Subject: AC servo motor for our feed axes

Hello,

We build machine-tool feeds and packaging lines. We need an AC servo motor that can drive a ballscrew, a gearbox or a belt. We expect to take 12,000 a year.

It must give 1.5 kW: 7.2 N m continuously at 2,000 rpm, 24.6 N m for a few seconds, and 3,000 rpm at the top. Our drive supplies 220 V three-phase, 8.5 A continuous and 31 A for seconds. It needs a 17-bit position signal, absolute within one turn, over RS-485 from 5 V. With the current off, cogging should stay under 0.2 N m peak to peak, because it shows on finished surfaces. We don't need a brake.

The machine side is fixed: a 130 mm square flange, spigot 110 h7 and 5 mm high, and four 9 mm holes on a 145 mm circle. The shaft is 22 h6, projects 57 mm, and has an 8 x 7 x 40 key and an M6 end thread 20 mm deep. Our cables have a size 20-4 circular power plug (A, B, C phases, D earth) and a seven-pin M18 x 1 signal plug. Both must leave on the same side.

Please keep the body within 175 mm behind the mounting face, the top within 130 mm of the shaft's axis (without our plugs), and the mass under 7.5 kg. Belts pull 686 N across the shaft at the middle of the key, and thrust reaches 343 N either way. Bearings should last 15,000 hours at rated speed under both.

The motor works at up to 40 °C among coolant spray, so IP65 with the plugs on. Gearbox oil can stand against the shaft opening.

We are aiming at a works cost of 110 euros. You are motor builders with your own winding shop, but you have told us that there is nobody for hand winding, and that tooling must pay back within two years.

Regards,
Purchasing and machine design

---

## What the shaft asks for

Rated power is 7.2 N m × 209.4 rad/s = 1,508 W. The belt's pull acts 33 mm ahead of the mounting face. With bearing centres 15.5 and 103 mm behind the face, the front bearing carries 686 × 136 / 87.5 = 1,066 N and the rear one 380 N. Thrust adds 343 N.

## Torque inside 175 mm

| Choice | Taken | Alternative, and why it loses |
|---|---|---|
| Magnets | NdFeB, 50 mm stack | Ferrite is cheaper but gives about a third of the flux. A 150 mm stack makes the body about 254 mm long |
| Stator | one ring, needle-wound | Separate teeth save the needle's lane, about a fifth of the slot, but need joining and rounding jigs |
| Frame | aluminium | Iron is about 2.7 times as heavy; 1.6 kg of frame becomes 4.3 kg and the motor misses 7.5 kg |
| Housing | extruded | A die-cast one needs a large die, and draft over 91 mm that must be bored away |
| Encoder | magnetic, on the motor's shaft | An optical disc is more accurate, but dearer and sensitive to oil mist |

Twelve teeth with one coil each face ten poles. The coils don't cross, so the end turns stay 10.5 mm high. The rotor is 72 mm across in a 74 mm bore, a gap of 1 mm. Rated torque needs a gap shear of 7.2 / (2π × 0.0365² × 0.05) = 17 kPa.

Each coil has 32 turns of 1.12 mm wire, at 8.5 / 0.985 = 8.6 A/mm². The hot torque constant is estimated at 0.87 N m/A, so 8.5 A gives 7.4 N m. The iron saturates at peak, where I expect to need the full 31 A.

Cogging comes 60 times a turn, every 6 degrees. The magnets therefore stand in two rows, 3 degrees apart. One rotor sheet serves both rows, with the rear half of the stack turned over.

## A slot that a machine can wind

A lane 3 mm wide stays open from the slot's mouth to its floor for a 2.4 mm needle. After winding, a wedge slides in, shuts the mouth and parts the two coils. A printed ring behind the stator joins the coils in star, so nobody routes links by hand.

## Holding the stator

The stack is 0.2 mm larger than its seat. At 190 °C the housing grows 122 × 23.4e-6 × 170 = 0.49 mm, so the stator drops in. At 100 °C the loosest seat, 0.04 mm wider, keeps about 0.05 mm of grip. That presses with roughly 1.5 MPa and holds 0.15 × 1.5 × 2π × 61² × 50 = 260 N m, against 24.6. A pin only guides the stator's keyway.

The bore steps 121, 122, 123 mm toward the rear. All three are cut in one chucking, which keeps both end registers true to the stator.

## Shaft and bearings

- **Front:** a 6206 takes the thrust. With 130 N of preload the equivalent load is about 1,430 N, and C = 19.5 kN gives about 20,000 h at 2,000 rpm. A 6205, with C = 14 kN, gives only about 9,000 h.
- **Rear:** a 6204 slides in its seat against a wave washer, since the aluminium frame grows more than the shaft.
- **Thrust path:** forward thrust goes from the shaft's collar into the flange's shoulder. Rearward thrust goes through a circlip to a screwed retainer.
- **Shaft:** at the rear end of the key seat, the weakest section, bending is 686 × 20 / 810 = 17 MPa and torsion 24,600 / 1,855 = 13 MPa, together 29 MPa. Tripled for notches, that is 87 MPa, against a fatigue strength of about 250 MPa for C45.
- **Magnet bond:** 24.6 N m at 31 mm radius over twenty 17 × 25 mm faces is 0.09 MPa. At 3,000 rpm each magnet pulls with 46 N, which loads the aramid band to about 12 MPa; such tape carries hundreds.

## Keeping coolant and oil out

O-rings seal both registers; flat gaskets seal cap, lid, pedestal and connectors. Cap, lid and pedestal stop on metal when their 1 mm gaskets reach 0.8 mm, so the screws can't crush them. The threads for cap, lid, pedestal and connector screws are blind. The lip seal's spring side faces outward, toward the gearbox oil.

## Two plugs on one side

Upright connectors fit under the height limit, so no angled outlet is needed. The housing's wall is only 4 mm thick at the top, so the power connector stands on a pedestal that gives its leads room to loop. The signal connector sits on a lid over the encoder cap's tower.

Phase leads of 1.5 mm² pass through a rubber sleeve. The earth lead ends under its own screw on bare metal. Five signal wires end in a keyed plug on the encoder board.

## Pieces, materials and processes

| Piece | Material | Process, and what it asks |
|---|---|---|
| Housing | 6063-T6 | extruded, sawn, bored; one constant section |
| Flange, rear shield, encoder carrier | A380 | die-cast with draft; seats turned |
| Encoder cap, tower lid, pedestal | A380 | die-cast; sealing faces or holes milled |
| Stator and rotor sheets | M400-50A, 0.5 mm | progressive dies, 100 of each |
| Insulators, wedges | PA6-GF30 V0 | moulded, 0.6 to 1° draft |
| Shaft | C45 | turned, seal journal hardened, ground |
| Retainer | S355 | stamped, recessed, tapped |
| End rings | 5052-H32 | stamped |
| Encoder hub | brass C360 | turned |
| Connection ring, encoder board | FR4 | printed boards |
| Gaskets of cap, lid and pedestal; lead sleeve; dust cap | NBR; silicone; TPE | die-cut; pressed; moulded |
| Rating label | PET | die-cut |

Bearings, seals, magnets, wire, slot liners, terminal pins, connectors with their gaskets, and screws are bought.

## Assembly and service

1. Stack, line, wind and wedge the stator; fit the ring, solder and varnish.
2. Shrink the stator into the housing from behind.
3. Clamp the front bearing in the bare flange, press in the rotor and fit the circlip through the flange's throat.
4. Guide the rotor into the stator on a fixture, because the magnets pull hard. Screw on flange and shield.
5. Press in the lip seal; fit pedestal, power connector and encoder.
6. Close the cap, push the signal plug down the tower and screw on the lid.

The encoder can be reached by taking off lid and cap. The stator can't be replaced without heating the housing.

## Check against the brief

| Target | Verdict |
|---|---|
| 7.2 N m at 8.5 A | 7.4 N m estimated, only 3% spare; to be tested; if short, the stack must grow |
| 24.6 N m at 31 A | to be calculated with saturation, then to be tested |
| 3,000 rpm on 220 V | about 170 V estimated; to be tested |
| 17 bits, absolute in one turn | planned, over RS-485 from 5 V; the board's circuit isn't in the model yet; accuracy to be tested |
| Cogging under 0.2 N m | to be tested |
| Flange, shaft and plugs | met: 130 square, spigot 110 h7 × 5, four 9 on 145; shaft 22 h6 × 57, key 8 × 7 × 40, M6 20 deep; 20-4 and M18 × 1, both on top |
| 175 mm behind the face | met, 154 mm |
| 130 mm above the axis | met, 114.3 mm with dust cap |
| 7.5 kg | specified at 6.3 kg; the pieces add up to about 6.8 kg. Under the limit either way; to be weighed |
| 686 N and 343 N, 15,000 h | fatigue life met, about 20,000 h; grease life when hot to be tested |
| IP65, oil at the shaft | to be tested |
| 40 °C | to be tested; the encoder's plug and socket are rated to 105 °C, for 100 °C expected |
| 110 euros | not costed; parts and labour to be priced at 12,000 a year; served by the extrusion, one-piece stator and magnetic encoder |
| No hand winding | met: needle-wound coils, printed links |
| Tooling back in two years | not costed; dies and moulds to be set against savings on 24,000 motors |

The encoder board may reach 100 °C; the temperature there is to be tested. Its chips can be had for 125 °C, and its keyed five-way plug and socket are bought for 105 °C. A JST GH pair, rated to 85 °C, would fall 15 °C short.

Weak spots that stay open:

- The winding has no temperature sensor; the drive must guard it. The buyer has to confirm that it can, or the winding needs a sensor.
- The loosest stator seat loses its grip at about 135 °C. The housing's peak temperature is to be worked out; if it comes near, the stack must be larger.
- The power connector's well drains to one side only, so a motor tilted the other way keeps some coolant in it. If the buyer mounts it so, a second drain must be added.
- The barrel is 7 mm from the mounting holes' centres. A 13 mm M8 socket head clears it by 0.5 mm at drawn sizes, to be checked with the largest barrel and head, and a normal washer doesn't fit. Should the head foul, the barrel must be relieved there.

design.py (build123d, millimetres) builds the pieces and their assembly, and ends with product, the parts list, where each made piece names the folder of its shop programs. Its other words: bodies: what moves as one, the first standing still; joins: how the copies of a body hold; joints: a tree, each at 0 in the pose drawn; flexible: thin and springy; cables: drawn only; order: each copy with the way it comes from, and how far; show: about six seconds of the product at work; stands: false if it is held, hung or bolted down; mounted: what a wall, door or bench holds; in_place: wound, tied or threaded where it sits; yearly: how many are made in a year; spec: the ratings, loads, sizes and flows of such a product; drives: what moves each axis; tools: tool points with their payload. Part 1 of 2:

FILE: design.py
"""AC servo motor: 130 mm flange, 220 V, 1.5 kW, 7.2 N m at 2,000 rpm, 17-bit magnetic encoder, no brake.

Pieces on the motor's axis are built along their own Z, which points to the shaft's end, with Y up.
Stations along the axis count from the mounting face.
"""

from functools import cache
from math import cos, radians, sin, tan

from build123d import *


# Frame: the outline that flange, housing and shield share
frame = 130
axis_height = frame / 2
barrel_d = 131
boss_edge = 42.5
rib_grooves = [(17, 19.5), (21.5, 24.5), (26.5, 32)]
rib_r = 0.5
tie_circle, tie_angle = 138, 32
tie_tap_depth, tie_drill_depth = 16, 19
lock_washers = {3: (3.1, 4.7, 0.8), 4: (4.1, 6.3, 1.1), 5: (5.1, 7.7, 1.3)}  # GB/T 93: bore, outside, thickness
washer_t = lock_washers[5][2]

# Casting, drilling and sealing
stock = 0.5
draft_out, draft_in, draft_moulded = 1, 2.5, 0.6
lead_in = 0.5
clear_d = {2.5: 2.9, 3: 3.4, 4: 4.5, 5: 5.5}
gasket_t, gasket_gap = 1, 0.8  # cap, lid and pedestal stop on metal at this gap
gasket_hole, gasket_web, gasket_play = 3.2, 2, 0.2
foot_off = 1  # lid and pedestal stand on corner feet, which begin so far outside their screws' centres
blind_boss_d, blind_boss_h = 5.6, 3.7  # closes each hole that is tapped from outside
# Blind holes are cut by form E taps, whose lead is two pitches at most; the full thread passes the tip of the longest screw in tolerance
plate_tap_depth, plate_drill_depth = 6, 6.8  # for the screws of cap and connectors, which enter 4 at most
foot_tap_depth, foot_drill_depth = 5.7, 6.5  # for the pedestal's screws, which enter 4.2
cord, cord_groove_w, cord_groove_h = 1.5, 2, 1.2
register_play, pilot_play = 0.02, 0.04  # the end registers are H7/j6, drawn at their mean play and tapped home

# Front flange: 130 servo flange, spigot 110 h7, four holes of 9 on a 145 circle
plate_t, flange_step = 11.5, 4
corner_circle = 165
spigot_d, spigot_h = 110, 5
mount_circle, mount_d = 145, 9
notch_w, notch_depth = 13, 7
recess_d, recess_floor, flange_web = 101, -1, 4
pocket_circle, pocket_w, pocket_sweep = 124.5, 4.5, 56
pocket_eye_circle, pocket_eye_angle, pocket_eye_d, mount_core_d = 136, 56, 11, 9.6
seal_hub_d, seal_face = 58, 4.5
seal_d, seal_w, seal_fit = 47, 7, 0.2
throat_d, gate_web = 43, 2.5  # the throat passes the press's sleeve and the opened circlip
ring_relief_d, ring_relief = 54, 0.8
front_hub_d, front_lip_bore = 71, 114
front_register_d, front_register_h = 121, 5
flange_ribs, flange_rib_w, outer_rib_h, inner_rib_h = 8, 3.5, 4.5, 12
retainer_circle, retainer_boss_d, retainer_seat, retainer_seat_d = 72, 9, -3.5, 8
seal_washer_d, seal_washer_t = 7, 1  # bonded seal M4
retainer_d, retainer_bore, retainer_t, retainer_nip = 80, 56, 4, 0.15  # the nip outlasts the bearing's width tolerance
retainer_pilot, retainer_play = 1, 0.1  # its recess centres it on the bearing

# Housing
housing_length = 91
housing_front = -plate_t - flange_step
housing_rear = housing_front - housing_length
extruded_bore = 119
rear_register_d, rear_register_h = 123, 4.5
lead_slot_at, lead_slot_l, lead_slot_w = -95.5, 18, 8
earth_at, earth_side, earth_spot_d, earth_spot = -89, 17, 9, 0.2  # behind the stack, so that the screw can't bottom on it; the spot face is masked and stays bare
pin_at, pin_side, pin_tip, pin_d, pin_l, pin_fit = -82, -10, 58.3, 4, 8, 0.02  # guides the stator's keyway as it drops into the hot housing
label_at, label_l, label_w, label_t = -35, 28, 44, 0.2

# Stator
teeth = 12
sheet_t, sheets = 0.5, 100
stack = sheet_t * sheets
stack_front = -36
stack_rear, stack_middle = stack_front - stack, stack_front - stack / 2
stator_d, stator_bore, shrink_fit = 122, 74, 0.2  # the housing is heated to 190 C; at the top of H7 it still grips up to 135 C
tooth_w, shoe_back, yoke_face = 11, 38.5, 53.5
slot_mouth, slot_r = 3, 0.8  # the mouth's width stays free to the slot's floor, as the lane of a 2.4 winding needle
keyway_floor, keyway_play = 58, 1
peg_at, peg_d, peg_h, peg_play = 56.5, 3, 3, 0.2
liner_t, liner_proud, liner_lip = 0.25, 2.5, 3.2
coil_inner, coil_outer = shoe_back + 2.5, yoke_face - liner_t - 0.05  # the wire keeps 2.5 from the bare tips of the shoes
wire_d = 1.12  # 1.22 over the enamel
saddle_t, cheek_t, cheek_w, inner_cheek_h, outer_cheek_h = 3.5, 1.2, 18, 8, 11
wedge_head_w, wedge_head_t, wedge_web, wedge_proud, wedge_heel, wedge_lead = 7.6, 0.9, 2, 7, 2, 2
terminals, terminal_l, terminal_sunk = (39.3, 55), 9, 3.5
terminal_w, terminal_r, terminal_hole = 1, 0.15, 1.15  # a square pin, whose corners bite into its round hole
socket_d, post_d, post_side, post_h = 3.2, 2.7, 3.6, 14
stake_d, stake_hole, stake_head_d, stake_head_h = 1.8, 2, 3, 0.8
board_t = 1.6
ring_d, ring_bore, ring_hole = 114, 72, 1.5
ring_face = stack_rear - post_h
phase_pads, phase_hole = {"U": (0, 47), "V": (-4, 53.5), "W": (4, 53.5)}, 1.9

# Rotor
poles, magnet_rows = 10, 2
skew = 3  # between the rows: half a period of the cogging, which comes 60 times a turn
rotor_d, band_t = 72, 0.25
magnet_w, magnet_seat, magnet_play = 17, 31, 0.1
core_d, core_holes, core_hole_d, core_hole_circle = 66, 5, 6, 49
end_ring_d, end_ring_t = 70, 3
putty_at, putty_l, putty_w, putty_h = 28, 12, 6, 1.5

# Shaft: end 22 h6 with a key DIN 6885 A 8 x 7 x 40 and a tapped centre M6
shaft_d, shaft_end, shaft_chamfer = 22, 57, 1
shaft_lead, shoulder_r, relief_w, relief_depth, centre_d = 0.4, 1, 1.6, 0.2, 3
key_w, key_h, key_l, key_depth, key_middle = 8, 7, 40, 4, 33
key_seat_w = key_w - 0.03  # P9
end_tap_depth, end_drill_depth = 20, 23
journal_d, journal_front = 28, 7
seal_lead = (1.25, 2.2)  # ISO 6194-1: deep and long
front_bearing, front_bearing_face = (30, 62, 16), -7.5  # 6206
rear_bearing, rear_bearing_face = (20, 47, 14), -96  # 6204
front_bearing_back = front_bearing_face - front_bearing[2]
rear_bearing_back = rear_bearing_face - rear_bearing[2]
front_hub_back = front_bearing_back + retainer_pilot + retainer_nip
bearing_fit = 0.01  # k5 on the shaft; both seats are H7
clip_groove_d, clip_groove_w, clip_t, clip_land = 28.6, relief_w, 1.5, 2.4  # DIN 471 for 30
collar_d, core_seat_d, knurl_fit, rear_shoulder_d = 39, 36, 0.08, 26
tail_d, tail_end, tail_flat, tail_flat_l, tail_play = 10, -125, 0.5, 7, 0.02

# Rear shield
shield_t, shield_web = 6, 4
shield_back = housing_rear - shield_t
rear_lip_bore, rear_hub_d, tail_hole_d = 118, 56, 14
wave_room, wave_t, wave_w, waves = 2, 0.45, 3.8, 4
shield_ribs, shield_rib_w, shield_rib_reach = 6, 3.5, 37
pad_h, pilot_d, pilot_h = 0.7, 70, 3.5
pilot_face = shield_back - pilot_h

# Encoder
carrier_d, carrier_base, carrier_h, carrier_circle = 62, 3, 16, 54
carrier_pilot_d, carrier_pilot_h, carrier_bore = 28, 1.5, 22
carrier_wall_d, carrier_wall, carrier_boss_d = 45, 2, 6
carrier_tap_depth, carrier_drill_depth = 6.7, 7.5
odd_hole = 10  # one hole of each pattern is so many degrees off, so that carrier and board fit one way only
board_d, board_circle, board_hole = 46, 38, 2.7
board_face = pilot_face - carrier_h
hub_d, hub_l, hub_socket, hub_screw_at, hub_vent_d = 18, 12, 8, 4.5, 4
hub_front = tail_end + hub_socket
dipole_d, dipole_t, dipole_sunk, dipole_play = 10, 2.5, 2, 0.1
socket_at, socket_w, socket_l, socket_h, socket_pitch, plug_l = 17, 9.5, 4, 4.25, 1.25, 5.7  # five ways, for 105 C: the board may reach 100 C

# Encoder cap, tower and lid
cap_d, cap_l, cap_wall, cap_edge_r, cap_draft = 76.5, 40, 3, 1.5, 0.8
cap_face = shield_back - pad_h - gasket_gap
octagon, octagon_side, cap_flange_t = 84, 51, 6.5
cap_circle, cap_angle = 86, 30
cap_register_h, cap_gasket_w = 2.5, 3
cap_land_d = octagon - 2 * (cap_gasket_w + gasket_play)  # on the shield: it centres the gasket and stops the cap
tower_w, tower_top = 40, 61
tower_room, tower_boss_d = 33, 6
tower_at = cap_face - cap_l / 2
tower_tap_depth, tower_drill_depth = 8, 9
lid_w, lid_t, lid_pitch, lid_sunk, lid_hole = 39.5, 4.5, 29.4, 1.2, 16.5
head_seat_d = 6
parting_step = 0.3  # the lid's feet stand back from its edge, so that a mismatch of the die leaves no ledge
signal_plate, signal_plate_t, signal_pitch, signal_d, signal_h = 25, 3, 20, 18, 9
signal_gasket_t, signal_gasket_gap = 2, 1.6
signal_pin_circle, signal_tail = 8, 12

# Pedestal and power connector: MIL-DTL-5015 box receptacle, shell 20, thread 1 1/4-18 UNEF
pedestal_at, pedestal_w, pedestal_h, pedestal_r = -79, 49.5, 30.5, 1.5
pedestal_pitch, pedestal_sunk, pedestal_gasket_w = 41, 0.5, 50.5
pedestal_room, pedestal_boss_d, pedestal_deck = 43.5, 7.5, 4.5
well_w, well_depth, well_r, well_hole, drain_w = 38.7, 7, 5, 29.5, 10
power_plate, power_plate_t, power_pitch, power_d, power_h = 38, 3.2, 29.4, 31.75, 19
power_pin_circle, power_tail, earth_first = 13, 8, 1.5
dust_d, dust_h, dust_rim_d, dust_rim_t = 36, 18, 40, 2
dust_tab_d, dust_tab_at = 10, 22
sleeve_wall, sleeve_l, sleeve_collar = 1, 4.5, 0.9
lug_t, lug_l, lug_angle = 0.8, 13, -60
serrated_d, serrated_t, serrations = 8, 0.8, 11  # DIN 6798 A for M4, as pressed

# Leads: each has a loop, so that its connector can be lifted and soldered, and the cap drawn off
lead_d, lead_bend, loop_reach, loop_high, loop_low = 2.4, 7.5, 19.6, 8.5, 3
signal_wire_d, signal_bend, signal_loop, signal_fan = 1, 3.1, 32, (5, 15, 0, 10, 0)

LOW = (Align.CENTER, Align.CENTER, Align.MIN)
HIGH = (Align.CENTER, Align.CENTER, Align.MAX)


def polar(d, angle):
    return d / 2 * cos(radians(angle)), d / 2 * sin(radians(angle))


def circle_of(d, count, start=0):
    return [polar(d, start + 360 * k / count) for k in range(count)]


def square_of(pitch):
    return [(u * pitch / 2, v * pitch / 2) for u, v in ((1, 1), (-1, 1), (-1, -1), (1, -1))]


def lean(depth, angle=draft_in):
    return abs(depth) * tan(radians(angle))


tie_holes = circle_of(tie_circle, 4, tie_angle)
mount_holes = circle_of(mount_circle, 4, 45)
retainer_holes = circle_of(retainer_circle, 4, 45)
cap_holes = [polar(cap_circle, a) for a in (cap_angle, 180 - cap_angle, 180 + cap_angle, -cap_angle)]
carrier_holes = [polar(carrier_circle, 90 + odd_hole), *circle_of(carrier_circle, 3, 90)[1:]]
carrier_taps = [(-u, v) for u, v in carrier_holes]  # the shield faces the other way
board_holes = [polar(board_circle, 270 + odd_hole), *circle_of(board_circle, 3, 270)[1:]]
tooth_angles = [(k + 0.5) * 360 / teeth for k in range(teeth)]
stake_holes = [tuple(Vector(terminals[0], -post_side).rotate(Axis.Z, a))[:2] for a in tooth_angles]
slot_angles = [(k + 1) * 360 / teeth for k in range(teeth)]
magnet_angles = [k * 360 / poles + way * skew / 2 for way in (-1, 1) for k in range(poles)]
pedestal_holes = [(u, pedestal_at + w) for u, w in square_of(pedestal_pitch)]


def half_section(points):
    """A section to revolve about Z, from corners (r, z) or (r, z, fillet radius)."""
    with BuildSketch() as section:
        with BuildLine():
            Polyline([p[:2] for p in points], close=True)
        make_face()
        for r, z, radius in (p for p in points if len(p) > 2):
            fillet(section.vertices().sort_by_distance((r, z, 0))[0], radius)
    return Plane.XZ * section.sketch


@cache
def frame_outline():
    """The ribbed square with recessed corners. The top keeps only its wide grooves, so that the pedestal seals"""
    with BuildSketch() as outline:
        Rectangle(frame, frame)
        with Locations(*square_of(2 * boss_edge + frame)):
            Rectangle(frame, frame, mode=Mode.SUBTRACT)
        for side in (0, 90, 180, 270):
            for near, far in rib_grooves[-1:] if side == 90 else rib_grooves:
                with Locations(Rot(0, 0, side)), Locations((frame / 2, (near + far) / 2), (frame / 2, -(near + far) / 2)):
                    Rectangle(frame / 4, far - near, mode=Mode.SUBTRACT)
        Circle(barrel_d / 2)
        Rectangle(frame, frame, mode=Mode.INTERSECT)
        fillet(outline.vertices(), rib_r)
    return outline.sketch


@cache
def octagon_outline(inset=0):
    a, b = octagon / 2 - inset, octagon_side / 2 - lean(inset, 22.5)
    with BuildSketch() as outline:
        Polygon((a, -b), (a, b), (b, a), (-b, a), (-a, b), (-a, -b), (-b, -a), (b, -a), align=None)
        fillet(outline.vertices(), max(3 - inset, 0.5))
    return outline.sketch


def cored_square(width, pitch, boss_d, corner_r=2.5):
    """The room in a square box that has a screw boss in each corner."""
    with BuildSketch() as room:
        Rectangle(width, width)
        with Locations(*square_of(pitch)):
            Circle(boss_d / 2, mode=Mode.SUBTRACT)
        fillet([v for v in room.vertices() if max(abs(v.X), abs(v.Y)) > width / 2 - 0.01], corner_r)
    return room.sketch


def between_feet(pitch, play=0):
    """What the four corner feet of a square box leave free: a square that stands on its tip."""
    side = pitch * 2 ** 0.5 + 2 * (foot_off - play)
    with BuildSketch() as free:
        Rectangle(side, side, rotation=45)
    return free.sketch


def drafted(outline, start, end, angle):
    """A prism that has the outline at Z = start and narrows by the angle toward Z = end; a negative angle widens it."""
    with BuildPart() as prisms:
        for face in outline.faces():
            prism = extrude(Pos(0, 0, start) * face, amount=abs(end - start), dir=(0, 0, end - start), mode=Mode.PRIVATE).solid()
            add(prism.draft(prism.faces().filter_by(Plane.XY, reverse=True), Plane((0, 0, start), z_dir=(0, 0, end - start)), angle))
    return prisms.part


def register(d, face, height, way):
    """Corners (r, z) of a turned register with its O-ring groove, from the free end to the face that it stands on."""
    r, end, groove = (d - register_play) / 2, face + way * height, face + way * (lead_in + cord_groove_w)
    root = d / 2 - cord_groove_h
    return [(r - lead_in, end), (r, end - way * lead_in), (r, groove), (root, groove), (root, face + way * lead_in), (r, face + way * lead_in), (r, face)]


# ---------------------------------------------------------------- frame


def housing_bore():
    """Corners (r, z) from the rear: register, stator seat with its shoulder, front register."""
    front, seat, rear = front_register_d / 2, stator_d / 2, rear_register_d / 2
    mouth = housing_rear + rear_register_h + 1
    return [(rear + lead_in, housing_rear), (rear, housing_rear + lead_in), (rear, mouth), (seat, mouth + 1), (seat, stack_front), (front, stack_front),
            (front, housing_front - lead_in), (front + lead_in, housing_front)]


def make_housing():
    """Origin on the mounting face's centre, as for flange, shield and shaft."""
    with BuildPart() as housing:
        with BuildSketch(Plane.XY.offset(housing_rear)):
            add(frame_outline())
        extrude(amount=housing_length)
        revolve(half_section([(0, housing_rear), *housing_bore(), (0, housing_front)]), Axis.Z, mode=Mode.SUBTRACT)
        for face, align in ((housing_front, HIGH), (housing_rear, LOW)):
            with Locations(*[(u, v, face) for u, v in tie_holes]):
                Cylinder(5 / 2, tie_tap_depth, align=align, mode=Mode.SUBTRACT)
                Cylinder(4.2 / 2, tie_drill_depth, align=align, mode=Mode.SUBTRACT)
        with BuildSketch(Plane.XZ.offset(-frame / 2)):
            with Locations((0, lead_slot_at)):
                SlotOverall(lead_slot_l, lead_slot_w)
            with Locations((earth_side, earth_at)):
                Circle(4 / 2)
            with Locations((pin_side, pin_at)):
                Circle((pin_d - pin_fit) / 2)
        extrude(amount=12, mode=Mode.SUBTRACT)
        with BuildSketch(Plane.XZ.offset(-frame / 2)), Locations((earth_side, earth_at)):
            Circle(earth_spot_d / 2)
        extrude(amount=earth_spot, mode=Mode.SUBTRACT)
        for d, depth in ((3, foot_tap_depth), (2.5, foot_drill_depth)):
            with BuildSketch(Plane.XZ.offset(-frame / 2)), Locations(*pedestal_holes):
                Circle(d / 2)
            extrude(amount=depth, mode=Mode.SUBTRACT)
    return housing.part


@cache
def flange_casting():
    """Parted at the back of the plate, and cored out from the front round its corners. A web closes the bore for the centre gate."""
    front, hub_front_, hub_back = spigot_h + stock, seal_face + stock, front_hub_back - stock
    floor, shoulder, lip_end = recess_floor - flange_web, front_bearing_face - stock, housing_front - front_register_h - stock
    seal_floor, web_back = seal_face - seal_w, seal_face - seal_w + stock - gate_web
    seal, seat, rim = seal_d / 2 - stock, front_bearing[1] / 2 - stock, front_register_d / 2 + stock
    section = [(0, seal_floor + stock), (seal - lean(seal_w), seal_floor + stock, 1), (seal, hub_front_), (seal_hub_d / 2, hub_front_),
               (seal_hub_d / 2 + lean(hub_front_ - recess_floor, 3), recess_floor, 1.5), (recess_d / 2 - lean(front - recess_floor, 3), recess_floor, 1.5), (recess_d / 2, front),
               (spigot_d / 2 + stock, front), (spigot_d / 2 + stock + lean(spigot_h), stock), (rim, stock), (rim + lean(front_register_h), housing_front - stock), (rim, lip_end),
               (front_lip_bore / 2, lip_end), (front_lip_bore / 2 - lean(lip_end - floor), floor, 1.5), (front_hub_d / 2 + lean(hub_back - floor), floor, 1.5), (front_hub_d / 2, hub_back),
               (seat, hub_back), (seat - lean(front_bearing[2], 1.5), shoulder, 1), (throat_d / 2 - stock, shoulder),
               (throat_d / 2 - stock - lean(web_back - shoulder, 5), web_back, 1), (0, web_back)]
    with BuildSketch() as plate:
        Rectangle(frame, frame)
        Circle(corner_circle / 2, mode=Mode.INTERSECT)
        fillet(plate.vertices(), 2)
    with BuildSketch() as outer_ribs, PolarLocations((seal_hub_d + recess_d) / 4, flange_ribs, 180 / flange_ribs):
        Rectangle((recess_d - seal_hub_d) / 2 + 3, flange_rib_w)
    with BuildSketch() as inner_ribs, PolarLocations((front_hub_d + front_lip_bore) / 4, flange_ribs):
        Rectangle((front_lip_bore - front_hub_d) / 2 + 3, flange_rib_w)
    with BuildSketch() as bosses, Locations(*retainer_holes):
        Circle(retainer_boss_d / 2)
    with BuildLine() as spine:
        CenterArc((0, 0), pocket_circle / 2, 45 - pocket_sweep / 2, pocket_sweep)
    with BuildSketch() as pocket:
        SlotArc(spine.edge(), pocket_w)
        with Locations((tie_holes[0][0] + notch_w / 2, tie_holes[0][1])):
            SlotCenterToCenter(notch_w, notch_w)
        with Locations(polar(pocket_eye_circle, pocket_eye_angle)):
            Circle(pocket_eye_d / 2)
    with BuildSketch() as pockets, PolarLocations(0, 4):
        add(pocket.sketch)
    with BuildPart() as casting:
        add(drafted(plate.sketch, -plate_t, stock, draft_out))
        add(drafted(frame_outline(), -plate_t, housing_front - stock, draft_in))
        Cylinder(front_lip_bore / 2 + 1, 4 * plate_t, mode=Mode.SUBTRACT)
        revolve(half_section(section), Axis.Z)
        add(drafted(outer_ribs.sketch, recess_floor, recess_floor + outer_rib_h, 4))
        add(drafted(inner_ribs.sketch, floor, floor - inner_rib_h, 3))
        add(drafted(bosses.sketch, floor, hub_back, 2))
        add(drafted(pockets.sketch, -notch_depth, stock, -3.5), mode=Mode.SUBTRACT)
        with Locations(*[(u, v, retainer_seat) for u, v in retainer_holes]):
            Cone(retainer_seat_d / 2, retainer_seat_d / 2 + lean(recess_floor - retainer_seat, 10), recess_floor - retainer_seat, align=LOW, mode=Mode.SUBTRACT)
        with Locations(*[(u, v, -plate_t) for u, v in mount_holes]):
            Cone(mount_core_d / 2 - lean(plate_t, 2), mount_core_d / 2, plate_t + stock, align=LOW, mode=Mode.SUBTRACT)
    return casting.part


def flange_bore():
    """Corners (r, z) of what is bored from the back: bearing seat, relief for the inner ring, throat."""
    seat, relief = front_bearing[1] / 2, front_bearing_face + ring_relief
    return [(seat + lead_in, front_hub_back), (seat, front_hub_back + lead_in), (seat, front_bearing_face), (ring_relief_d / 2, front_bearing_face), (ring_relief_d / 2, relief),
            (throat_d / 2, relief), (throat_d / 2, seal_face - seal_w)]


def make_front_flange():
    far, back = corner_circle, front_hub_back
    lip = register(front_register_d, housing_front, front_register_h, -1)
    between = (front_hub_d + front_lip_bore) / 4
    turned = [*flange_bore(), (seal_d / 2, seal_face - seal_w), (seal_d / 2, seal_face - lead_in), (seal_d / 2 + lead_in, seal_face), (between, seal_face), (between, spigot_h),
              (spigot_d / 2 - lead_in, spigot_h), (spigot_d / 2, spigot_h - lead_in), (spigot_d / 2, 0), (far, 0), (far, housing_front), *lip[::-1], (between, lip[0][1]), (between, back)]
    with BuildPart() as flange:
        add(flange_casting())
        revolve(half_section(turned), Axis.Z, mode=Mode.INTERSECT)
        for holes, d in ((mount_holes, mount_d), (tie_holes, clear_d[5]), (retainer_holes, clear_d[4])):
            with Locations(*holes):
                Hole(d / 2)
    return flange.part


@cache
def shield_casting():
    """Parted at the face that meets the housing. A web closes the bore for the centre gate."""
    lip_end, hub_end = housing_rear + rear_register_h + stock, rear_bearing_face + stock
    web, floor, back = shield_back + shield_web, rear_bearing_back - wave_room + stock, pilot_face - stock
    seat, rim, land = rear_bearing[1] / 2 - stock, rear_register_d / 2 + stock, cap_land_d / 2 + stock
    section = [(0, floor), (seat - lean(hub_end - floor, 1.5), floor, 1), (seat, hub_end), (rear_hub_d / 2 - 0.5, hub_end), (rear_hub_d / 2 - 0.5 + lean(hub_end - web), web, 1.5),
               (rear_lip_bore / 2 - lean(lip_end - web, 3), web, 1.5), (rear_lip_bore / 2, lip_end), (rim, lip_end), (rim + lean(rear_register_h), housing_rear + stock), (rim, shield_back),
               (land + lean(shield_back - cap_face, 5), shield_back), (land, cap_face - stock), (pilot_d / 2 + stock + lean(pilot_h), cap_face - stock), (pilot_d / 2 + stock, back), (0, back)]
    with BuildSketch() as ribs, PolarLocations(rear_hub_d / 2 - 2, shield_ribs, 180 / shield_ribs):
        Rectangle(shield_rib_reach - rear_hub_d / 2 + 3, shield_rib_w, align=(Align.MIN, Align.CENTER))
    with BuildPart() as gussets:
        add(drafted(ribs.sketch, web, rear_bearing_face, 3))
        revolve(half_section([(0, web), (shield_rib_reach, web), (rear_hub_d / 2 - 1, rear_bearing_face - 1), (0, rear_bearing_face - 1)]), Axis.Z, mode=Mode.INTERSECT)
    with BuildPart() as casting:
        add(drafted(frame_outline(), housing_rear + stock, shield_back, 2))
        with Locations((0, 0, housing_rear)):
            Cylinder(rear_lip_bore / 2 + 1, 4 * shield_t, mode=Mode.SUBTRACT)
        revolve(half_section(section), Axis.Z)
        add(drafted(octagon_outline(), shield_back, shield_back - pad_h - stock, 5))
        add(gussets.part)
        with Locations(*[(u, v, web) for u, v in (*cap_holes, carrier_taps[0])]):
            Cone(blind_boss_d / 2 + 1, blind_boss_d / 2, blind_boss_h, align=LOW)
    return casting.part


def shield_bore():
    """Corners (r, z) of what is bored from inside: bearing seat, floor for the wave washer, hole for the shaft's tail."""
    seat, floor = rear_bearing[1] / 2, rear_bearing_back - wave_room
    return [(seat + lead_in, rear_bearing_face), (seat, rear_bearing_face - lead_in), (seat, floor), (tail_hole_d / 2, floor), (tail_hole_d / 2, pilot_face + carrier_pilot_h + 0.3)]


def make_rear_shield():
    far, pilot, pad = corner_circle, (pilot_d - pilot_play) / 2, shield_back - pad_h
    lip = register(rear_register_d, housing_rear, rear_register_h, 1)
    recess, between = shield_bore()[-1][1], (rear_hub_d + rear_lip_bore) / 4
    turned = [*shield_bore(), (carrier_pilot_d / 2, recess), (carrier_pilot_d / 2, pilot_face + lead_in), (carrier_pilot_d / 2 + lead_in, pilot_face), (pilot - lead_in, pilot_face),
              (pilot, pilot_face + lead_in), (pilot, cap_face), (cap_land_d / 2, cap_face), (cap_land_d / 2, pad), (far, pad), (far, housing_rear), *lip[::-1],
              (between, lip[0][1]), (between, rear_bearing_face)]
    with BuildPart() as shield:
        add(shield_casting())
        revolve(half_section(turned), Axis.Z, mode=Mode.INTERSECT)
        with Locations(*[(u, v, shield_back) for u, v in tie_holes]):
            Hole(clear_d[5] / 2)
        for holes, face, tapped, drilled in ((cap_holes, pad, plate_tap_depth, plate_drill_depth), (carrier_taps, pilot_face, carrier_tap_depth, carrier_drill_depth)):
            with Locations(*[(u, v, face) for u, v in holes]):
                Cylinder(3 / 2, tapped, align=LOW, mode=Mode.SUBTRACT)
                Cylinder(2.5 / 2, drilled, align=LOW, mode=Mode.SUBTRACT)
    return shield.part


def retainer_recess():
    """Corners (r, z) of the recess that takes the end of the bearing's outer ring."""
    r, floor = (front_bearing[1] + retainer_play) / 2, retainer_t - retainer_pilot
    return [(r + 0.3, retainer_t), (r, retainer_t - 0.3), (r, floor)]


def make_bearing_retainer():
    with BuildPart() as retainer:
        with BuildSketch():
            Circle(retainer_d / 2)
            Circle(retainer_bore / 2, mode=Mode.SUBTRACT)
            with Locations(*retainer_holes):
                Circle(4 / 2, mode=Mode.SUBTRACT)
        extrude(amount=retainer_t)
        revolve(half_section([(0, retainer_t), *retainer_recess(), (0, retainer_t - retainer_pilot)]), Axis.Z, mode=Mode.SUBTRACT)
    return retainer.part


def make_rating_label():
    with BuildPart() as label:
        with BuildSketch():
            RectangleRounded(label_l, label_w, 2)
        extrude(amount=label_t)
    return label.part


# ---------------------------------------------------------------- stator


def slot_corners():
    """One slot, between the tooth on X and the next: shoe, flank and yoke of the first, then of the second."""
    pitch, half = radians(360 / teeth), tooth_w / 2
    first = [(shoe_back, half + liner_lip), (shoe_back, half), (yoke_face, half)]
    second = [(x * cos(pitch) + y * sin(pitch), x * sin(pitch) - y * cos(pitch)) for x, y in first[::-1]]
    return [*first, (yoke_face, yoke_face * tan(pitch / 2)), *second]


@cache
def slot_outline():
    corners, pitch = slot_corners(), 360 / teeth
    with BuildSketch() as slot:
        Polygon((shoe_back, shoe_back * tan(radians(pitch / 2))), *corners[1:-1], align=None)
        fillet(slot.vertices().sort_by_distance((0, 0, 0))[:2] + slot.vertices().sort_by_distance((0, 0, 0))[3:], slot_r)
        with PolarLocations(shoe_back, 1, pitch / 2):
            Rectangle(8, slot_mouth)
    return slot.sketch


def keyway_outline():
    with BuildSketch() as keyway, Locations((pin_side, keyway_floor)):
        RectangleRounded(pin_d + keyway_play, stator_d / 2 - keyway_floor + 0.2, 0.25, align=(Align.CENTER, Align.MIN))
    return keyway.sketch


def make_stator_lamination():
    with BuildPart() as lamination:
        with BuildSketch():
            Circle((stator_d + shrink_fit) / 2)
            Circle(stator_bore / 2, mode=Mode.SUBTRACT)
            with PolarLocations(0, teeth, tooth_angles[0]):
                add(slot_outline(), mode=Mode.SUBTRACT)
            with PolarLocations(peg_at, teeth, tooth_angles[0]):
                Circle(peg_d / 2, mode=Mode.SUBTRACT)
            add(keyway_outline(), mode=Mode.SUBTRACT)
        extrude(amount=sheet_t)
    return lamination.part


def make_stator_pin():
    """ISO 2338."""
    with BuildPart() as pin:
        Cylinder(pin_d / 2, pin_l, align=LOW)
        chamfer(pin.edges().filter_by(GeomType.CIRCLE), 0.4)
    return pin.part


def make_slot_liner():
    """As the inserter creases it and pushes it into the slot."""
    with BuildPart() as liner:
        with BuildSketch():
            with BuildLine():
                FilletPolyline(*slot_corners(), radius=slot_r)
                offset(amount=liner_t, side=Side.LEFT)
            make_face()
        extrude(amount=stack / 2 + liner_proud, both=True)
    return liner.part


@cache
def make_tooth_insulator():
    """Stands on the front end of the tooth that lies on X: a saddle between two cheeks, and a peg into the stack. The inner cheek lies on the liners' ends."""
    with BuildPart() as insulator:
        with BuildSketch(Plane.YZ.offset(shoe_back - 1)) as saddle:
            Rectangle(tooth_w, saddle_t, align=(Align.CENTER, Align.MIN))
            fillet(saddle.vertices().group_by(Axis.Y)[-1], 1)
        extrude(amount=terminals[1] - shoe_back + 1)
        for r, thick, wide, foot, top in ((coil_inner - cheek_t / 2, cheek_t, cheek_w, liner_proud, inner_cheek_h), (terminals[1], 2 * (terminals[1] - yoke_face), cheek_w, 0, outer_cheek_h),
                                          (peg_at, peg_d + 2, peg_d + 3, 0, saddle_t)):
            with BuildSketch(mode=Mode.PRIVATE) as plan, Locations((r, 0)):
                RectangleRounded(thick, wide, 0.4)
            add(drafted(plan.sketch, foot, top, draft_moulded))
        with Locations((peg_at, 0, 0)):
            Cylinder((peg_d - peg_play) / 2, peg_h, align=HIGH)
        chamfer(insulator.edges().sort_by(Axis.Z)[0], 0.3)
    return insulator.part


def terminal_insulator(stake):
    """The same for the rear end, with a socket for each end of the coil and two posts for the connection ring. stake: corners (r, z) of the stud on the inner post."""
    inner, outer = terminals
    with BuildSketch() as socket, Locations((inner, post_side / 2)):
        SlotCenterToCenter(post_side, socket_d, rotation=90)
    with BuildPart() as stud:
        revolve(half_section([(0, 0), *stake, (0, stake[-1][1])]), Axis.Z)
    with BuildPart() as insulator:
        add(make_tooth_insulator())
        add(drafted(socket.sketch, liner_proud, outer_cheek_h, draft_moulded))
        with Locations((inner, post_side, outer_cheek_h), (outer, -post_side, outer_cheek_h)):
            Cone(post_d / 2, post_d / 2 - lean(post_h - outer_cheek_h, draft_moulded), post_h - outer_cheek_h, align=LOW)
        with Locations((inner, post_side, post_h)):
            add(stud.part)
        with Locations(*[(r, 0, outer_cheek_h) for r in terminals]):
            Hole(terminal_hole / 2, terminal_sunk)
    return insulator.part


def make_terminal_insulator():
    """Its stud leads the ring onto the pins, and is then heat-staked, which swells it to fill its hole."""
    top = board_t + stake_head_h
    return terminal_insulator([(stake_hole / 2, 0), (stake_hole / 2, board_t), (stake_head_d / 2, board_t), (stake_head_d / 2, top)])


def make_terminal_pin():
    tip = terminal_w / 4
    with BuildPart() as pin:
        with BuildSketch():
            RectangleRounded(terminal_w, terminal_w, terminal_r)
        extrude(amount=terminal_l)
        revolve(half_section([(0, 0), (tip, 0), (3 * tip, lead_in), (3 * tip, terminal_l - lead_in), (tip, terminal_l), (0, terminal_l)]), Axis.Z, mode=Mode.INTERSECT)
    return pin.part


def wedge_face(t):
    """How far from the axis the liners' lips lie, at t beside a slot's middle."""
    return (shoe_back + liner_t) / cos(radians(180 / teeth)) - lean(t, 180 / teeth)


def make_slot_wedge():
    """Z runs out from the motor's axis, X to the rear. The head shuts the slot's mouth, the web parts the two coils, and the heel stops on the liner's end."""
    half, tip, top = stack / 2 + wedge_proud, wedge_head_w / 2, yoke_face + 1.2
    chevron = [(t, wedge_face(t)) for t in (-tip, 0, tip)]
    with BuildSketch() as web:
        RectangleRounded(2 * half - 0.4, wedge_web, 0.4)
    with BuildSketch() as heel, Locations((-stack / 2 - liner_proud, 0)):
        RectangleRounded(wedge_proud - liner_proud - 1, wedge_web - 0.6, 0.4, align=(Align.MAX, Align.CENTER))
    with BuildPart() as wedge:
        with BuildSketch(Plane.YZ):
            Polygon(*chevron, *[(t, z + wedge_head_t) for t, z in chevron[::-1]], align=None)
        extrude(amount=half, both=True)
        chamfer(wedge.edges().filter_by(Axis.Z).group_by(Axis.X)[-1].filter_by(lambda e: abs(e.center().Y) > 1), wedge_lead)
        add(drafted(web.sketch, wedge_face(0) + wedge_head_t / 3, top, draft_out))
        add(drafted(heel.sketch, top, top + wedge_heel, draft_out))
        with BuildSketch(Plane.XZ), Locations((half, top)):
            RegularPolygon(wedge_lead, 4)
        extrude(amount=wedge_web, both=True, mode=Mode.SUBTRACT)
    return wedge.part


def coil_build(r):
    """From the liner on the tooth's flank to the needle's lane: 3.7 at the inner cheek, for three layers of ten turns, and 7 at the yoke."""
    return lean(r, 180 / teeth) - slot_mouth / 2 / cos(radians(180 / teeth)) - tooth_w / 2 - liner_t


def make_coil():
    """32 turns of one wire, needle-wound round the tooth on X, with each end wrapped round its terminal pin. The turns are one solid"""
    width, length = tooth_w + 2 * liner_t, stack + 2 * saddle_t
    wraps = Plane.XY.offset(-stack / 2 - outer_cheek_h - wire_d)
    with BuildPart() as coil:
        for r in (coil_inner, coil_outer):
            with BuildSketch(Plane.YZ.offset(r)):
                RectangleRounded(width + 2 * coil_build(r), length + 2 * coil_build(r), 1 + coil_build(r))
        loft()
        chamfer(coil.edges().filter_by(Plane.YZ), 0.4)
        for pin, rise in zip(terminals, (coil_inner + wire_d, coil_outer - wire_d)):
            with BuildSketch(wraps):
                SlotCenterPoint(((pin + rise) / 2, 0), (rise, 0), wire_d)
                with Locations((pin, 0)):
                    RectangleRounded(terminal_w + 2 * wire_d, terminal_w + 2 * wire_d, terminal_r + wire_d)
                    RectangleRounded(terminal_w + 0.04, terminal_w + 0.04, terminal_r, mode=Mode.SUBTRACT)
            extrude(amount=wire_d)
            with BuildSketch(wraps), Locations((rise, 0)):
                Circle(wire_d / 2)
            extrude(amount=outer_cheek_h - saddle_t)
        with BuildSketch(Plane.YZ):
            RectangleRounded(width, length, 1)
        extrude(amount=stator_d / 2, mode=Mode.SUBTRACT)
        chamfer(coil.edges().filter_by(Plane.YZ).filter_by(lambda e: abs(e.center().Y) < width / 2 + 0.01 and abs(e.center().Z) < length / 2 + 0.01), 0.4)
    return coil.part


def make_connection_ring():
    with BuildPart() as ring:
        with BuildSketch():
            Circle(ring_d / 2)
            Circle(ring_bore / 2, mode=Mode.SUBTRACT)
            with PolarLocations(0, teeth, tooth_angles[0]), Locations(*[(r, 0) for r in terminals]):
                Circle(ring_hole / 2, mode=Mode.SUBTRACT)
            with Locations(*stake_holes):
                Circle(stake_hole / 2, mode=Mode.SUBTRACT)
            with Locations(*phase_pads.values()):
                Circle(phase_hole / 2, mode=Mode.SUBTRACT)
        extrude(amount=board_t)
    return ring.part


# ---------------------------------------------------------------- rotor


def shaft_steps():
    """Each step from the tail forward: diameter, from, to."""
    seat_front, seat_rear = stack_front + end_ring_t, stack_rear - end_ring_t - 1
    journal_rear = front_bearing_face + clip_groove_w + clip_land
    return [(tail_d - tail_play, tail_end, rear_bearing_back - lead_in), (rear_bearing[0] + bearing_fit, rear_bearing_back - lead_in, rear_bearing_face),
            (rear_shoulder_d, rear_bearing_face, seat_rear), (core_seat_d + knurl_fit, seat_rear, seat_front), (collar_d, seat_front, front_bearing_back),
            (front_bearing[0] + bearing_fit, front_bearing_back, journal_rear), (journal_d, journal_rear, journal_front), (shaft_d, journal_front, shaft_end)]


def shaft_profile(steps, over=None):
    """Corners (r, z) from the tail to the end, with a lead-in on every step. over: grinding stock, by step."""
    corners = []
    for step in steps:
        (d, start, end), extra = step, (over or {}).get(step, 0)
        r, cut = d / 2 + extra, (shaft_chamfer if end == shaft_end else shaft_lead) + extra
        corners += [(r - cut, start), (r, start + cut)] if start <= stack_front + end_ring_t else [(r, start)]
        deep, long = (seal_lead[0] + extra, seal_lead[1] * (1 + extra / seal_lead[0])) if end == journal_front else (cut, cut)
        corners += [(r, end - long), (r - deep, end)] if end >= front_bearing_back else [(r, end)]
    return corners


def shaft_grooves():
    """Root diameter and rear side of each groove: the circlip's, and a relief for the wheel at each ground shoulder."""
    tail, rear_seat, *_, front_seat, journal, _ = shaft_steps()
    return [(clip_groove_d, front_bearing_face), *((d - 2 * relief_depth, start) for d, start, _ in (front_seat, journal)),
            *((d - 2 * relief_depth, end - relief_w) for d, _, end in (tail, rear_seat))]


def make_shaft():
    corners = [(*c, shoulder_r) if c == (shaft_d / 2, journal_front) else c for c in shaft_profile(shaft_steps())]
    with BuildPart() as shaft:
        revolve(half_section([(0, tail_end + centre_d / 2 / tan(radians(30))), (centre_d / 2, tail_end), *corners, (0, shaft_end)]), Axis.Z)
        for d, start in shaft_grooves():
            with BuildSketch(Plane.XY.offset(start)):
                Circle(collar_d / 2)
                Circle(d / 2, mode=Mode.SUBTRACT)
            extrude(amount=relief_w, mode=Mode.SUBTRACT)
        with BuildSketch(Plane.XZ.offset(key_depth - shaft_d / 2)):
            with Locations((0, key_middle)):
                SlotOverall(key_l, key_seat_w, rotation=90)
        extrude(amount=-key_h, mode=Mode.SUBTRACT)
        with Locations((0, tail_d / 2 - tail_flat, tail_end)):
            Box(tail_d, tail_d, tail_flat_l, align=(Align.CENTER, Align.MIN, Align.MIN), mode=Mode.SUBTRACT)
        with Locations((0, 0, shaft_end)):
            Cylinder(6 / 2, end_tap_depth, align=HIGH, mode=Mode.SUBTRACT)
            Cylinder(5 / 2, end_drill_depth, align=HIGH, mode=Mode.SUBTRACT)
    return shaft.part


def make_key():
    with BuildPart() as key:
        with BuildSketch():
            SlotOverall(key_l, key_w)
        extrude(amount=key_h)
        chamfer(key.edges().filter_by(Plane.XY), 0.3)
    return key.part


def make_rotor_lamination():
    """The holes stand half the skew beside the poles. The rear half of the stack is turned over, so that holes in line skew the two rows."""
    with BuildPart() as lamination:
        with BuildSketch():
            Circle(core_d / 2)
            Circle(core_seat_d / 2, mode=Mode.SUBTRACT)
            with PolarLocations(magnet_seat + 3, poles):
                RectangleRounded(6, magnet_w + magnet_play, 0.3, mode=Mode.SUBTRACT)
            with PolarLocations(core_hole_circle / 2, core_holes, skew / 2):
                Circle(core_hole_d / 2, mode=Mode.SUBTRACT)
        extrude(amount=sheet_t)
    return lamination.part


def make_end_ring():
    with BuildPart() as ring:
        with BuildSketch():
            Circle(end_ring_d / 2)
            Circle(core_seat_d / 2, mode=Mode.SUBTRACT)
        extrude(amount=end_ring_t)
    return ring.part


def make_magnet():
    with BuildPart() as magnet:
        with BuildSketch() as section:
            Circle(rotor_d / 2 - band_t)
            with Locations((magnet_seat, 0)):
                Rectangle(rotor_d, magnet_w, align=(Align.MIN, Align.CENTER), mode=Mode.INTERSECT)
            chamfer(section.vertices(), 0.3)
        extrude(amount=stack / magnet_rows)
    return magnet.part


def make_rotor_band():
    with BuildPart() as band:
        with BuildSketch():
            Circle(rotor_d / 2)
            Circle(rotor_d / 2 - band_t, mode=Mode.SUBTRACT)
        extrude(amount=stack)
    return band.part


def make_balance_putty():
    with BuildPart() as putty:
        with BuildSketch():
            SlotOverall(putty_l, putty_w)
        extrude(amount=putty_h, taper=30)
    return putty.part


# ---------------------------------------------------------------- bearings and seals


def raceway(bore, outside):
    """Radius of the ball circle, of a ball, and of the inner and the outer ring's shoulder."""
    section = outside - bore
    return (bore + outside) / 4, 0.148 * section, bore / 2 + 0.16 * section, outside / 2 - 0.16 * section


def inner_ring(bore, outside, width):
    """With its nine balls as one solid, and no cage"""
    circle, ball, shoulder, _ = raceway(bore, outside)
    with BuildPart() as ring:
        revolve(half_section([(bore / 2, 0, 0.6), (shoulder, 0), (shoulder, width), (bore / 2, width, 0.6)]), Axis.Z)
        with Locations((0, 0, width / 2)), PolarLocations(circle, 9):
            Sphere(ball)
    return ring.part


def outer_ring(bore, outside, width):
    """With both seals as one solid"""
    (circle, ball, near, far), r = raceway(bore, outside), outside / 2
    seal = [(far + 0.5, 0.3), (near + 0.1, 0.3), (near + 0.1, 1.3), (far, 1.3)]
    section = [(r, 0, 0.6), (far + 0.5, 0), *seal, *[(u, width - z) for u, z in seal[::-1]], (far + 0.5, width), (r, width, 0.6)]
    with BuildPart() as ring:
        revolve(half_section(section), Axis.Z)
        with Locations((0, 0, width / 2)):
            Torus(circle, ball + 0.03, mode=Mode.SUBTRACT)
    return ring.part


def make_front_bearing_inner():
    return inner_ring(*front_bearing)


def make_front_bearing_outer():
    return outer_ring(*front_bearing)


def make_rear_bearing_inner():
    return inner_ring(*rear_bearing)


def make_rear_bearing_outer():
    return outer_ring(*rear_bearing)


def make_circlip():
    with BuildPart() as clip:
        with BuildSketch():
            with Locations((0, -0.7)):
                Circle(clip_groove_d / 2 + 2.8)
            with Locations((0, clip_groove_d / 2 + 2)):
                RectangleRounded(12, 5.5, 2)
                Rectangle(2, 10, mode=Mode.SUBTRACT)
                with Locations((-3.5, 0.3), (3.5, 0.3)):
                    Circle(1, mode=Mode.SUBTRACT)
            Circle(clip_groove_d / 2, mode=Mode.SUBTRACT)
        extrude(amount=clip_t)
    return clip.part


def make_wave_washer():
    """It stands 3.8 high when free and presses with 130 N in its room; drawn 0.3 higher than that room"""
    rise, outside = (wave_room + 0.3 - wave_t) / 2, rear_bearing[1] - 0.6
    rims = [Edge.make_spline([(*polar(d, a), rise * (1 - cos(radians(waves * a)))) for a in range(0, 360, 15)], periodic=True) for d in (outside - 2 * wave_w, outside)]
    with BuildPart() as washer:
        extrude(Face.make_surface_from_curves(*rims), amount=wave_t, dir=(0, 0, 1))
    return washer.part


def make_lip_seal():
    """DIN 3760 AS. The open side, at Z = 0, faces the machine, whose oil it keeps out; grease lies between the two lips"""
    r, outside = journal_d / 2, (seal_d + seal_fit) / 2
    section = [(outside - 0.4, 0), (outside, 0.8), (outside, seal_w, 0.4), (r + 0.1, seal_w), (r + 0.1, seal_w - 0.6), (r + 1, seal_w - 1.5), (r + 0.8, 3.5), (r - 0.15, 2),
               (r + 0.8, 1), (r + 2.4, 1), (r + 2.4, seal_w - 1.6), (outside - 1.5, seal_w - 1.6), (outside - 1.5, 0)]
    with BuildPart() as seal:
        revolve(half_section(section), Axis.Z)
    return seal.part


def make_sealing_washer():
    """Its rubber lip is drawn pressed flat."""
    with BuildPart() as washer:
        Cylinder(seal_washer_d / 2, seal_washer_t, align=LOW)
        Hole(clear_d[4] / 2)
    return washer.part


def o_ring(register_d):
    with BuildPart() as ring:
        Torus((register_d - cord) / 2, cord / 2)
    return ring.part


def make_front_o_ring():
    return o_ring(front_register_d)


def make_rear_o_ring():
    return o_ring(rear_register_d)


# ---------------------------------------------------------------- encoder


def make_encoder_hub():
    """Z runs from its mouth to the magnet."""
    r, bore, pocket = hub_d / 2, tail_d / 2, (dipole_d + dipole_play) / 2
    section = [(0, hub_socket), (bore, hub_socket), (bore, 0.3), (bore + 0.3, 0), (r - lead_in, 0), (r, lead_in), (r, hub_l - lead_in), (r - lead_in, hub_l),
               (pocket + 0.3, hub_l), (pocket, hub_l - 0.3), (pocket, hub_l - dipole_sunk), (0, hub_l - dipole_sunk)]
    with BuildPart() as hub:
        revolve(half_section(section), Axis.Z)
        with Locations((0, 0, hub_l / 2)):
            Hole(hub_vent_d / 2)  # lets air and glue out
        with BuildSketch(Plane.XZ):
            with Locations((0, hub_screw_at)):
                Circle(3 / 2)
        extrude(amount=-r, mode=Mode.SUBTRACT)
    return hub.part


def make_encoder_magnet():
    with BuildPart() as magnet:
        Cylinder(dipole_d / 2, dipole_t, align=LOW)
        chamfer(magnet.edges().filter_by(GeomType.CIRCLE), 0.2)
    return magnet.part


@cache
def carrier_casting():
    """Z runs from the face that sits on the shield to the board. A web closes the bore for the centre gate."""
    top, wall, pilot = carrier_h + stock, carrier_wall_d / 2, carrier_pilot_d / 2 + stock
    section = [(0, -carrier_pilot_h - stock), (pilot, -carrier_pilot_h - stock), (pilot + lean(carrier_pilot_h, 5), -stock), (carrier_d / 2, -stock),
               (carrier_d / 2 - lean(carrier_base + stock), carrier_base), (wall + lean(top - carrier_base, 1.5), carrier_base, 1), (wall, top), (wall - carrier_wall, top),
               (wall - carrier_wall - lean(top - carrier_base), carrier_base, 1), (carrier_bore / 2 - stock, carrier_base), (carrier_bore / 2 - 2 * stock, 0.5, 1), (0, 0.5)]
    with BuildPart() as casting:
        revolve(half_section(section), Axis.Z)
        with Locations(*[(u, v, carrier_base) for u, v in board_holes]):
            Cone(carrier_boss_d / 2 + lean(top - carrier_base), carrier_boss_d / 2, top - carrier_base, align=LOW)
    return casting.part


def make_encoder_carrier():
    bore, pilot = carrier_bore / 2, (carrier_pilot_d - pilot_play) / 2
    turned = [(bore, -carrier_pilot_h), (pilot - 0.3, -carrier_pilot_h), (pilot, 0.3 - carrier_pilot_h), (pilot, 0), (carrier_d, 0), (carrier_d, carrier_h), (bore, carrier_h)]
    with BuildPart() as carrier:
        add(carrier_casting())
        revolve(half_section(turned), Axis.Z, mode=Mode.INTERSECT)
        with Locations(*carrier_holes):
            Hole(clear_d[3] / 2)
        with Locations(*[(u, v, carrier_h) for u, v in board_holes]):
            Cylinder(2.5 / 2, carrier_tap_depth, align=HIGH, mode=Mode.SUBTRACT)
            Cylinder(2.05 / 2, carrier_drill_depth, align=HIGH, mode=Mode.SUBTRACT)
    return carrier.part


def make_encoder_board():
    with BuildPart() as board:
        with BuildSketch():
            Circle(board_d / 2)
            with Locations(*board_holes):
                Circle(board_hole / 2, mode=Mode.SUBTRACT)
        extrude(amount=board_t)
    return board.part


def make_harness_socket():
    """Side entry: the mouth faces Y, and a slot in the roof takes the plug's latch."""
    with BuildPart() as socket:
        Box(socket_w, socket_l, socket_h, align=LOW)
        with Locations((0, 0.5, 0.6)):
            Box(socket_w - 2, socket_l - 1, socket_h - 1.4, align=LOW, mode=Mode.SUBTRACT)
            Box(3, socket_l - 1, socket_h, align=LOW, mode=Mode.SUBTRACT)
    return socket.part


def make_harness_plug():
    with BuildPart() as plug:
        Box(socket_w - 2, plug_l, socket_h - 1.4, align=(Align.CENTER, Align.MIN, Align.MIN))
        Box(2.9, 5, socket_h - 0.4, align=(Align.CENTER, Align.MIN, Align.MIN))
    return plug.part


def tower_plane(height):
    return Plane(origin=(0, height, -cap_l / 2), x_dir=(1, 0, 0), z_dir=(0, 1, 0))


@cache
def cap_room():
    """What the die's core forms: the inside of the cup."""
    r, floor = pilot_d / 2 - stock, cap_wall - cap_l
    with BuildPart() as room:
        revolve(half_section([(0, 2 * stock), (r, 2 * stock), (r - lean(floor, 1.5), floor, 2), (0, floor)]), Axis.Z)
    return room.part


@cache
def tower_core():
    """What the die's slide forms: the inside of the tower, down into the cup."""
    room = drafted(cored_square(tower_room, lid_pitch, tower_boss_d), tower_top + stock, cap_d / 3, 1.6)
    with BuildPart() as core:
        with Locations(tower_plane(0)):
            add(room)
    return core.part


@cache
def cap_casting():
    """Parted at its face, which is Z = 0 once milled."""
    face, r = 2 * stock, cap_d / 2
    narrow, wide = tower_w / 2 - lean(cap_l / 2, cap_draft), tower_w / 2 + lean(cap_l / 2 + face, cap_draft)
    with BuildPart() as casting:
        with Locations((0, 0, -cap_l)):
            Cone(r - lean(cap_l + face, cap_draft), r, cap_l + face, align=LOW)
        with BuildSketch(Plane.XZ.offset(-tower_top - stock)):
            Polygon((-wide, face), (-narrow, -cap_l), (narrow, -cap_l), (wide, face), align=None)
        extrude(amount=tower_top)
        fillet(casting.edges().group_by(Axis.Z)[0].filter_by(lambda e: e.center().Y < tower_top), cap_edge_r)
        add(drafted(octagon_outline(), face, -cap_flange_t, 1.8))
        add([cap_room(), tower_core()], mode=Mode.SUBTRACT)
    return casting.part


def make_encoder_cap():
    r = pilot_d / 2
    with BuildPart() as cap:
        add(cap_casting())
        split(bisect_by=Plane.XY, keep=Keep.BOTTOM)
        split(bisect_by=tower_plane(tower_top), keep=Keep.BOTTOM)
        revolve(half_section([(0, 0), (r + lead_in, 0), (r, -lead_in), (r, -cap_register_h), (0, -cap_register_h)]), Axis.Z, mode=Mode.SUBTRACT)
        with Locations(*cap_holes):
            Hole(clear_d[3] / 2)
        with Locations(tower_plane(tower_top)), Locations(*square_of(lid_pitch)):
            Hole(3 / 2, tower_tap_depth)
            Hole(2.5 / 2, tower_drill_depth)
    return cap.part


def make_cap_gasket():
    """A narrow rim, so that four small screws can squeeze it, with an ear round each of them."""
    with BuildSketch() as room:
        add(octagon_outline(cap_gasket_w))
        with Locations(*cap_holes):
            Circle(gasket_hole / 2 + gasket_web, mode=Mode.SUBTRACT)
    with BuildPart() as gasket:
        with BuildSketch():
            add(octagon_outline())
            add(room.sketch, mode=Mode.SUBTRACT)
            with Locations(*cap_holes):
                Circle(gasket_hole / 2, mode=Mode.SUBTRACT)
        extrude(amount=gasket_t)
    return gasket.part


def box_gasket(width, room, pitch, web):
    """It lies between the four feet, and passes inside the screws."""
    with BuildPart() as gasket:
        with BuildSketch():
            Rectangle(width, width)
            add(between_feet(pitch, gasket_play), mode=Mode.INTERSECT)
            add(cored_square(room, pitch, gasket_hole + 2 * web), mode=Mode.SUBTRACT)
            with PolarLocations(0, 4):
                SlotCenterPoint((width / 2, width / 2), (pitch / 2, pitch / 2), gasket_hole, mode=Mode.SUBTRACT)
        extrude(amount=gasket_t)
    return gasket.part


def make_lid_gasket():
    return box_gasket(lid_w, tower_room, lid_pitch, gasket_web)

@cache
def lid_casting():
    with BuildPart() as casting:
        with BuildSketch(mode=Mode.PRIVATE) as plan:
            RectangleRounded(lid_w, lid_w, cap_edge_r)
        add(drafted(plan.sketch, 0, lid_t, draft_in))
        with BuildSketch(mode=Mode.PRIVATE) as feet:
            RectangleRounded(lid_w - 2 * parting_step, lid_w - 2 * parting_step, cap_edge_r - parting_step)
            add(between_feet(lid_pitch), mode=Mode.SUBTRACT)
        add(drafted(feet.sketch, 0, -gasket_gap, 5))
        Cone(lid_hole / 2, lid_hole / 2 + lean(lid_t, 4.5), lid_t, align=LOW, mode=Mode.SUBTRACT)
        with Locations(*[(u, v, lid_t) for u, v in square_of(lid_pitch)]):
            Cone(head_seat_d / 2, head_seat_d / 2 + lean(lid_sunk, 10), lid_sunk, align=HIGH, mode=Mode.SUBTRACT)
        with Locations(*square_of(signal_pitch)):
            Cone(blind_boss_d / 2 - lean(blind_boss_h, 5), blind_boss_d / 2, blind_boss_h, align=HIGH)
    return casting.part


def make_tower_lid():
    with BuildPart() as lid:
        add(lid_casting())
        with Locations(*square_of(lid_pitch)):
            Hole(clear_d[3] / 2)
        with Locations(*[(u, v, lid_t) for u, v in square_of(signal_pitch)]):
            Hole(3 / 2, plate_tap_depth)
            Hole(2.5 / 2, plate_drill_depth)
    return lid.part


# ---------------------------------------------------------------- connectors


def flange_plate(width, corner_r, pitch, bore=0):
    with BuildSketch() as plate:
        RectangleRounded(width, width, corner_r)
        with Locations(*square_of(pitch)):
            Circle(gasket_hole / 2, mode=Mode.SUBTRACT)
        if bore:
            Circle(bore / 2, mode=Mode.SUBTRACT)
    return plate.sketch


signal_pins = dict(enumerate([*circle_of(signal_pin_circle, 6), (0, 0)], 1))
power_pins = dict(zip("DCBA", circle_of(power_pin_circle, 4, 45)))


def make_signal_connector():
    """Seven pins in a threaded shell M18 x 1, with a key inside and solder cups below. The thread is drawn as rings"""
    r, top = signal_d / 2, signal_plate_t + signal_h
    thread = [corner for k in range(7) for corner in ((r - 0.5, top - 7 + k), (r, top - 6.5 + k))]
    with BuildPart() as connector:
        extrude(flange_plate(signal_plate, 2, signal_pitch), amount=signal_plate_t)
        revolve(half_section([(0, -7), (r - 1.2, -7), (r - 1.2, 0), (r - 0.5, 0), *thread, (r - 0.5, top), (r - 1.7, top), (r - 1.7, signal_plate_t + 1), (0, signal_plate_t + 1)]), Axis.Z)
        with Locations((0, r - 1.7, signal_plate_t)):
            Cylinder(0.8, signal_h - 1, align=LOW)
        with Locations(*[(u, v, -signal_tail) for u, v in signal_pins.values()]):
            Cylinder(0.6, signal_tail + top - 2, align=LOW)
    return connector.part


def make_signal_gasket():
    with BuildPart() as gasket:
        extrude(flange_plate(signal_plate, 2, signal_pitch, signal_d - 2), amount=signal_gasket_t)
    return gasket.part


def make_power_connector():
    """Four size 12 pins, with a key inside the shell and solder cups below. The earth pin D is longer, and is tied to the shell."""
    r, top = power_d / 2, power_plate_t + power_h
    with BuildPart() as connector:
        extrude(flange_plate(power_plate, 4.5, power_pitch), amount=power_plate_t)
        revolve(half_section([(0, -4), (r - 1.6, -4), (r - 1.6, 0), (r, 0), (r, top - 1), (r - 1, top), (r - 2.2, top), (r - 2.2, power_plate_t + 2), (0, power_plate_t + 2)]), Axis.Z)
        with Locations((r - 2.2, 0, power_plate_t)):
            Box(2.4, 3, power_h - 1, align=LOW)
        with Locations(*power_pins.values()):
            Cylinder(1.2, top - 3, align=LOW)
            Cylinder(1.8, power_tail, align=HIGH)
        with Locations(power_pins["D"]):
            Cylinder(1.2, top - 3 + earth_first, align=LOW)
    return connector.part


def make_power_gasket():
    with BuildPart() as gasket:
        extrude(flange_plate(power_plate, 4.5, power_pitch, well_hole), amount=gasket_t)
    return gasket.part


@cache
def pedestal_casting():
    """Parted at its foot; Z = 0 is the gasket's seat, once milled. The connector's plate lies in a well in the top, which drains to the far side."""
    foot, deck = -gasket_gap - stock, pedestal_h - well_depth - pedestal_deck
    with BuildSketch() as plan:
        RectangleRounded(pedestal_w, pedestal_w, pedestal_r)
    with BuildSketch() as well:
        RectangleRounded(well_w, well_w, well_r)
    with BuildSketch() as bosses, PolarLocations(0, 4):
        SlotCenterPoint(((power_pitch + pedestal_pitch) / 4,) * 2, (power_pitch / 2,) * 2, blind_boss_d)
    with BuildSketch() as drain:
        Rectangle(drain_w, pedestal_w, align=(Align.CENTER, Align.MIN))
    room = cored_square(pedestal_room, pedestal_pitch, pedestal_boss_d)
    with BuildPart() as casting:
        add(drafted(plan.sketch, foot, pedestal_h, 0.9))
        add(drafted(room, foot, deck, 2.1), mode=Mode.SUBTRACT)
        add(drafted(well.sketch, pedestal_h - well_depth, pedestal_h, -4), mode=Mode.SUBTRACT)
        for level, radius in ((deck, 1), (pedestal_h - well_depth, 0.6)):
            fillet(casting.edges().filter_by_position(Axis.Z, level - 0.01, level + 0.01), radius)
        add(drafted(drain.sketch, pedestal_h - well_depth, pedestal_h, -4), mode=Mode.SUBTRACT)
        add(drafted(bosses.sketch, deck, deck - blind_boss_h, 5))
        with Locations((0, 0, deck)):
            Cone(well_hole / 2, well_hole / 2 + lean(pedestal_deck, 4.5), pedestal_deck, align=LOW, mode=Mode.SUBTRACT)
    return casting.part


def make_pedestal():
    with BuildPart() as pedestal:
        add(pedestal_casting())
        split(bisect_by=Plane.XY.offset(-gasket_gap), keep=Keep.TOP)
        extrude(between_feet(pedestal_pitch), amount=gasket_gap, dir=(0, 0, -1), mode=Mode.SUBTRACT)
        with Locations(*[(u, v, pedestal_h) for u, v in square_of(pedestal_pitch)]):
            CounterBoreHole(clear_d[3] / 2, head_seat_d / 2, pedestal_sunk)
        with Locations(*[(u, v, pedestal_h - well_depth) for u, v in square_of(power_pitch)]):
            Hole(3 / 2, plate_tap_depth)
            Hole(2.5 / 2, plate_drill_depth)
    return pedestal.part


def make_pedestal_gasket():
    return box_gasket(pedestal_gasket_w, pedestal_room, pedestal_pitch, (pedestal_boss_d - gasket_hole) / 2 + 1)


def make_dust_cap():
    """Its mouth is Z = 0. It grips the connector's thread, and comes off by its tab."""
    skirt = dust_h - dust_rim_t
    with BuildPart() as cap:
        with BuildSketch(Plane.XY.offset(skirt)) as rim:
            Circle(dust_rim_d / 2)
            with Locations((0, dust_tab_at / 2)):
                SlotCenterToCenter(dust_tab_at, dust_tab_d, rotation=90)
            fillet(rim.vertices().filter_by(lambda v: abs(v.X) > 1 and 1 < v.Y < dust_tab_at - 1), 3)
        extrude(amount=dust_rim_t)
        fillet(cap.edges().group_by(Axis.Z)[-1], 0.8)
        grip = power_d / 2 - 0.2
        revolve(half_section([(grip + 0.7, 0), (dust_d / 2 - 0.1, 0), (dust_d / 2 + 0.1, skirt), (grip - 0.1, skirt), (grip + 0.1, 1)]), Axis.Z)
    return cap.part


def make_lead_sleeve():
    """Lines the slot in the housing; its collar lies on the top, at Z = 0."""
    with BuildPart() as sleeve:
        with BuildSketch():
            SlotOverall(lead_slot_l + 0.2, lead_slot_w + 0.2, rotation=90)
        extrude(amount=-sleeve_l)
        chamfer(sleeve.edges().group_by(Axis.Z)[0], 0.4)
        with BuildSketch():
            SlotOverall(lead_slot_l + 2 * sleeve_collar, lead_slot_w + 2 * sleeve_collar, rotation=90)
        extrude(amount=1.5)
        with BuildSketch():
            SlotOverall(lead_slot_l - 2 * sleeve_wall, lead_slot_w - 2 * sleeve_wall, rotation=90)
        extrude(amount=sleeve_l, both=True, mode=Mode.SUBTRACT)
    return sleeve.part


def make_earth_lug():
    with BuildPart() as lug:
        with BuildSketch():
            Circle(4)
            Rectangle(lug_l - 5, 3, align=(Align.MIN, Align.CENTER))
            Circle(4.3 / 2, mode=Mode.SUBTRACT)
        extrude(amount=lug_t)
        with BuildSketch(Plane.YZ.offset(lug_l - 6)):
            with Locations((0, 2)):
                Circle(1.8)
        extrude(amount=6)
    return lug.part


# ---------------------------------------------------------------- screws


def shank(d, length):
    tip = 0.12 * d
    return [(0, -length), (d / 2 - tip, -length), (d / 2, tip - length), (d / 2, 0)]
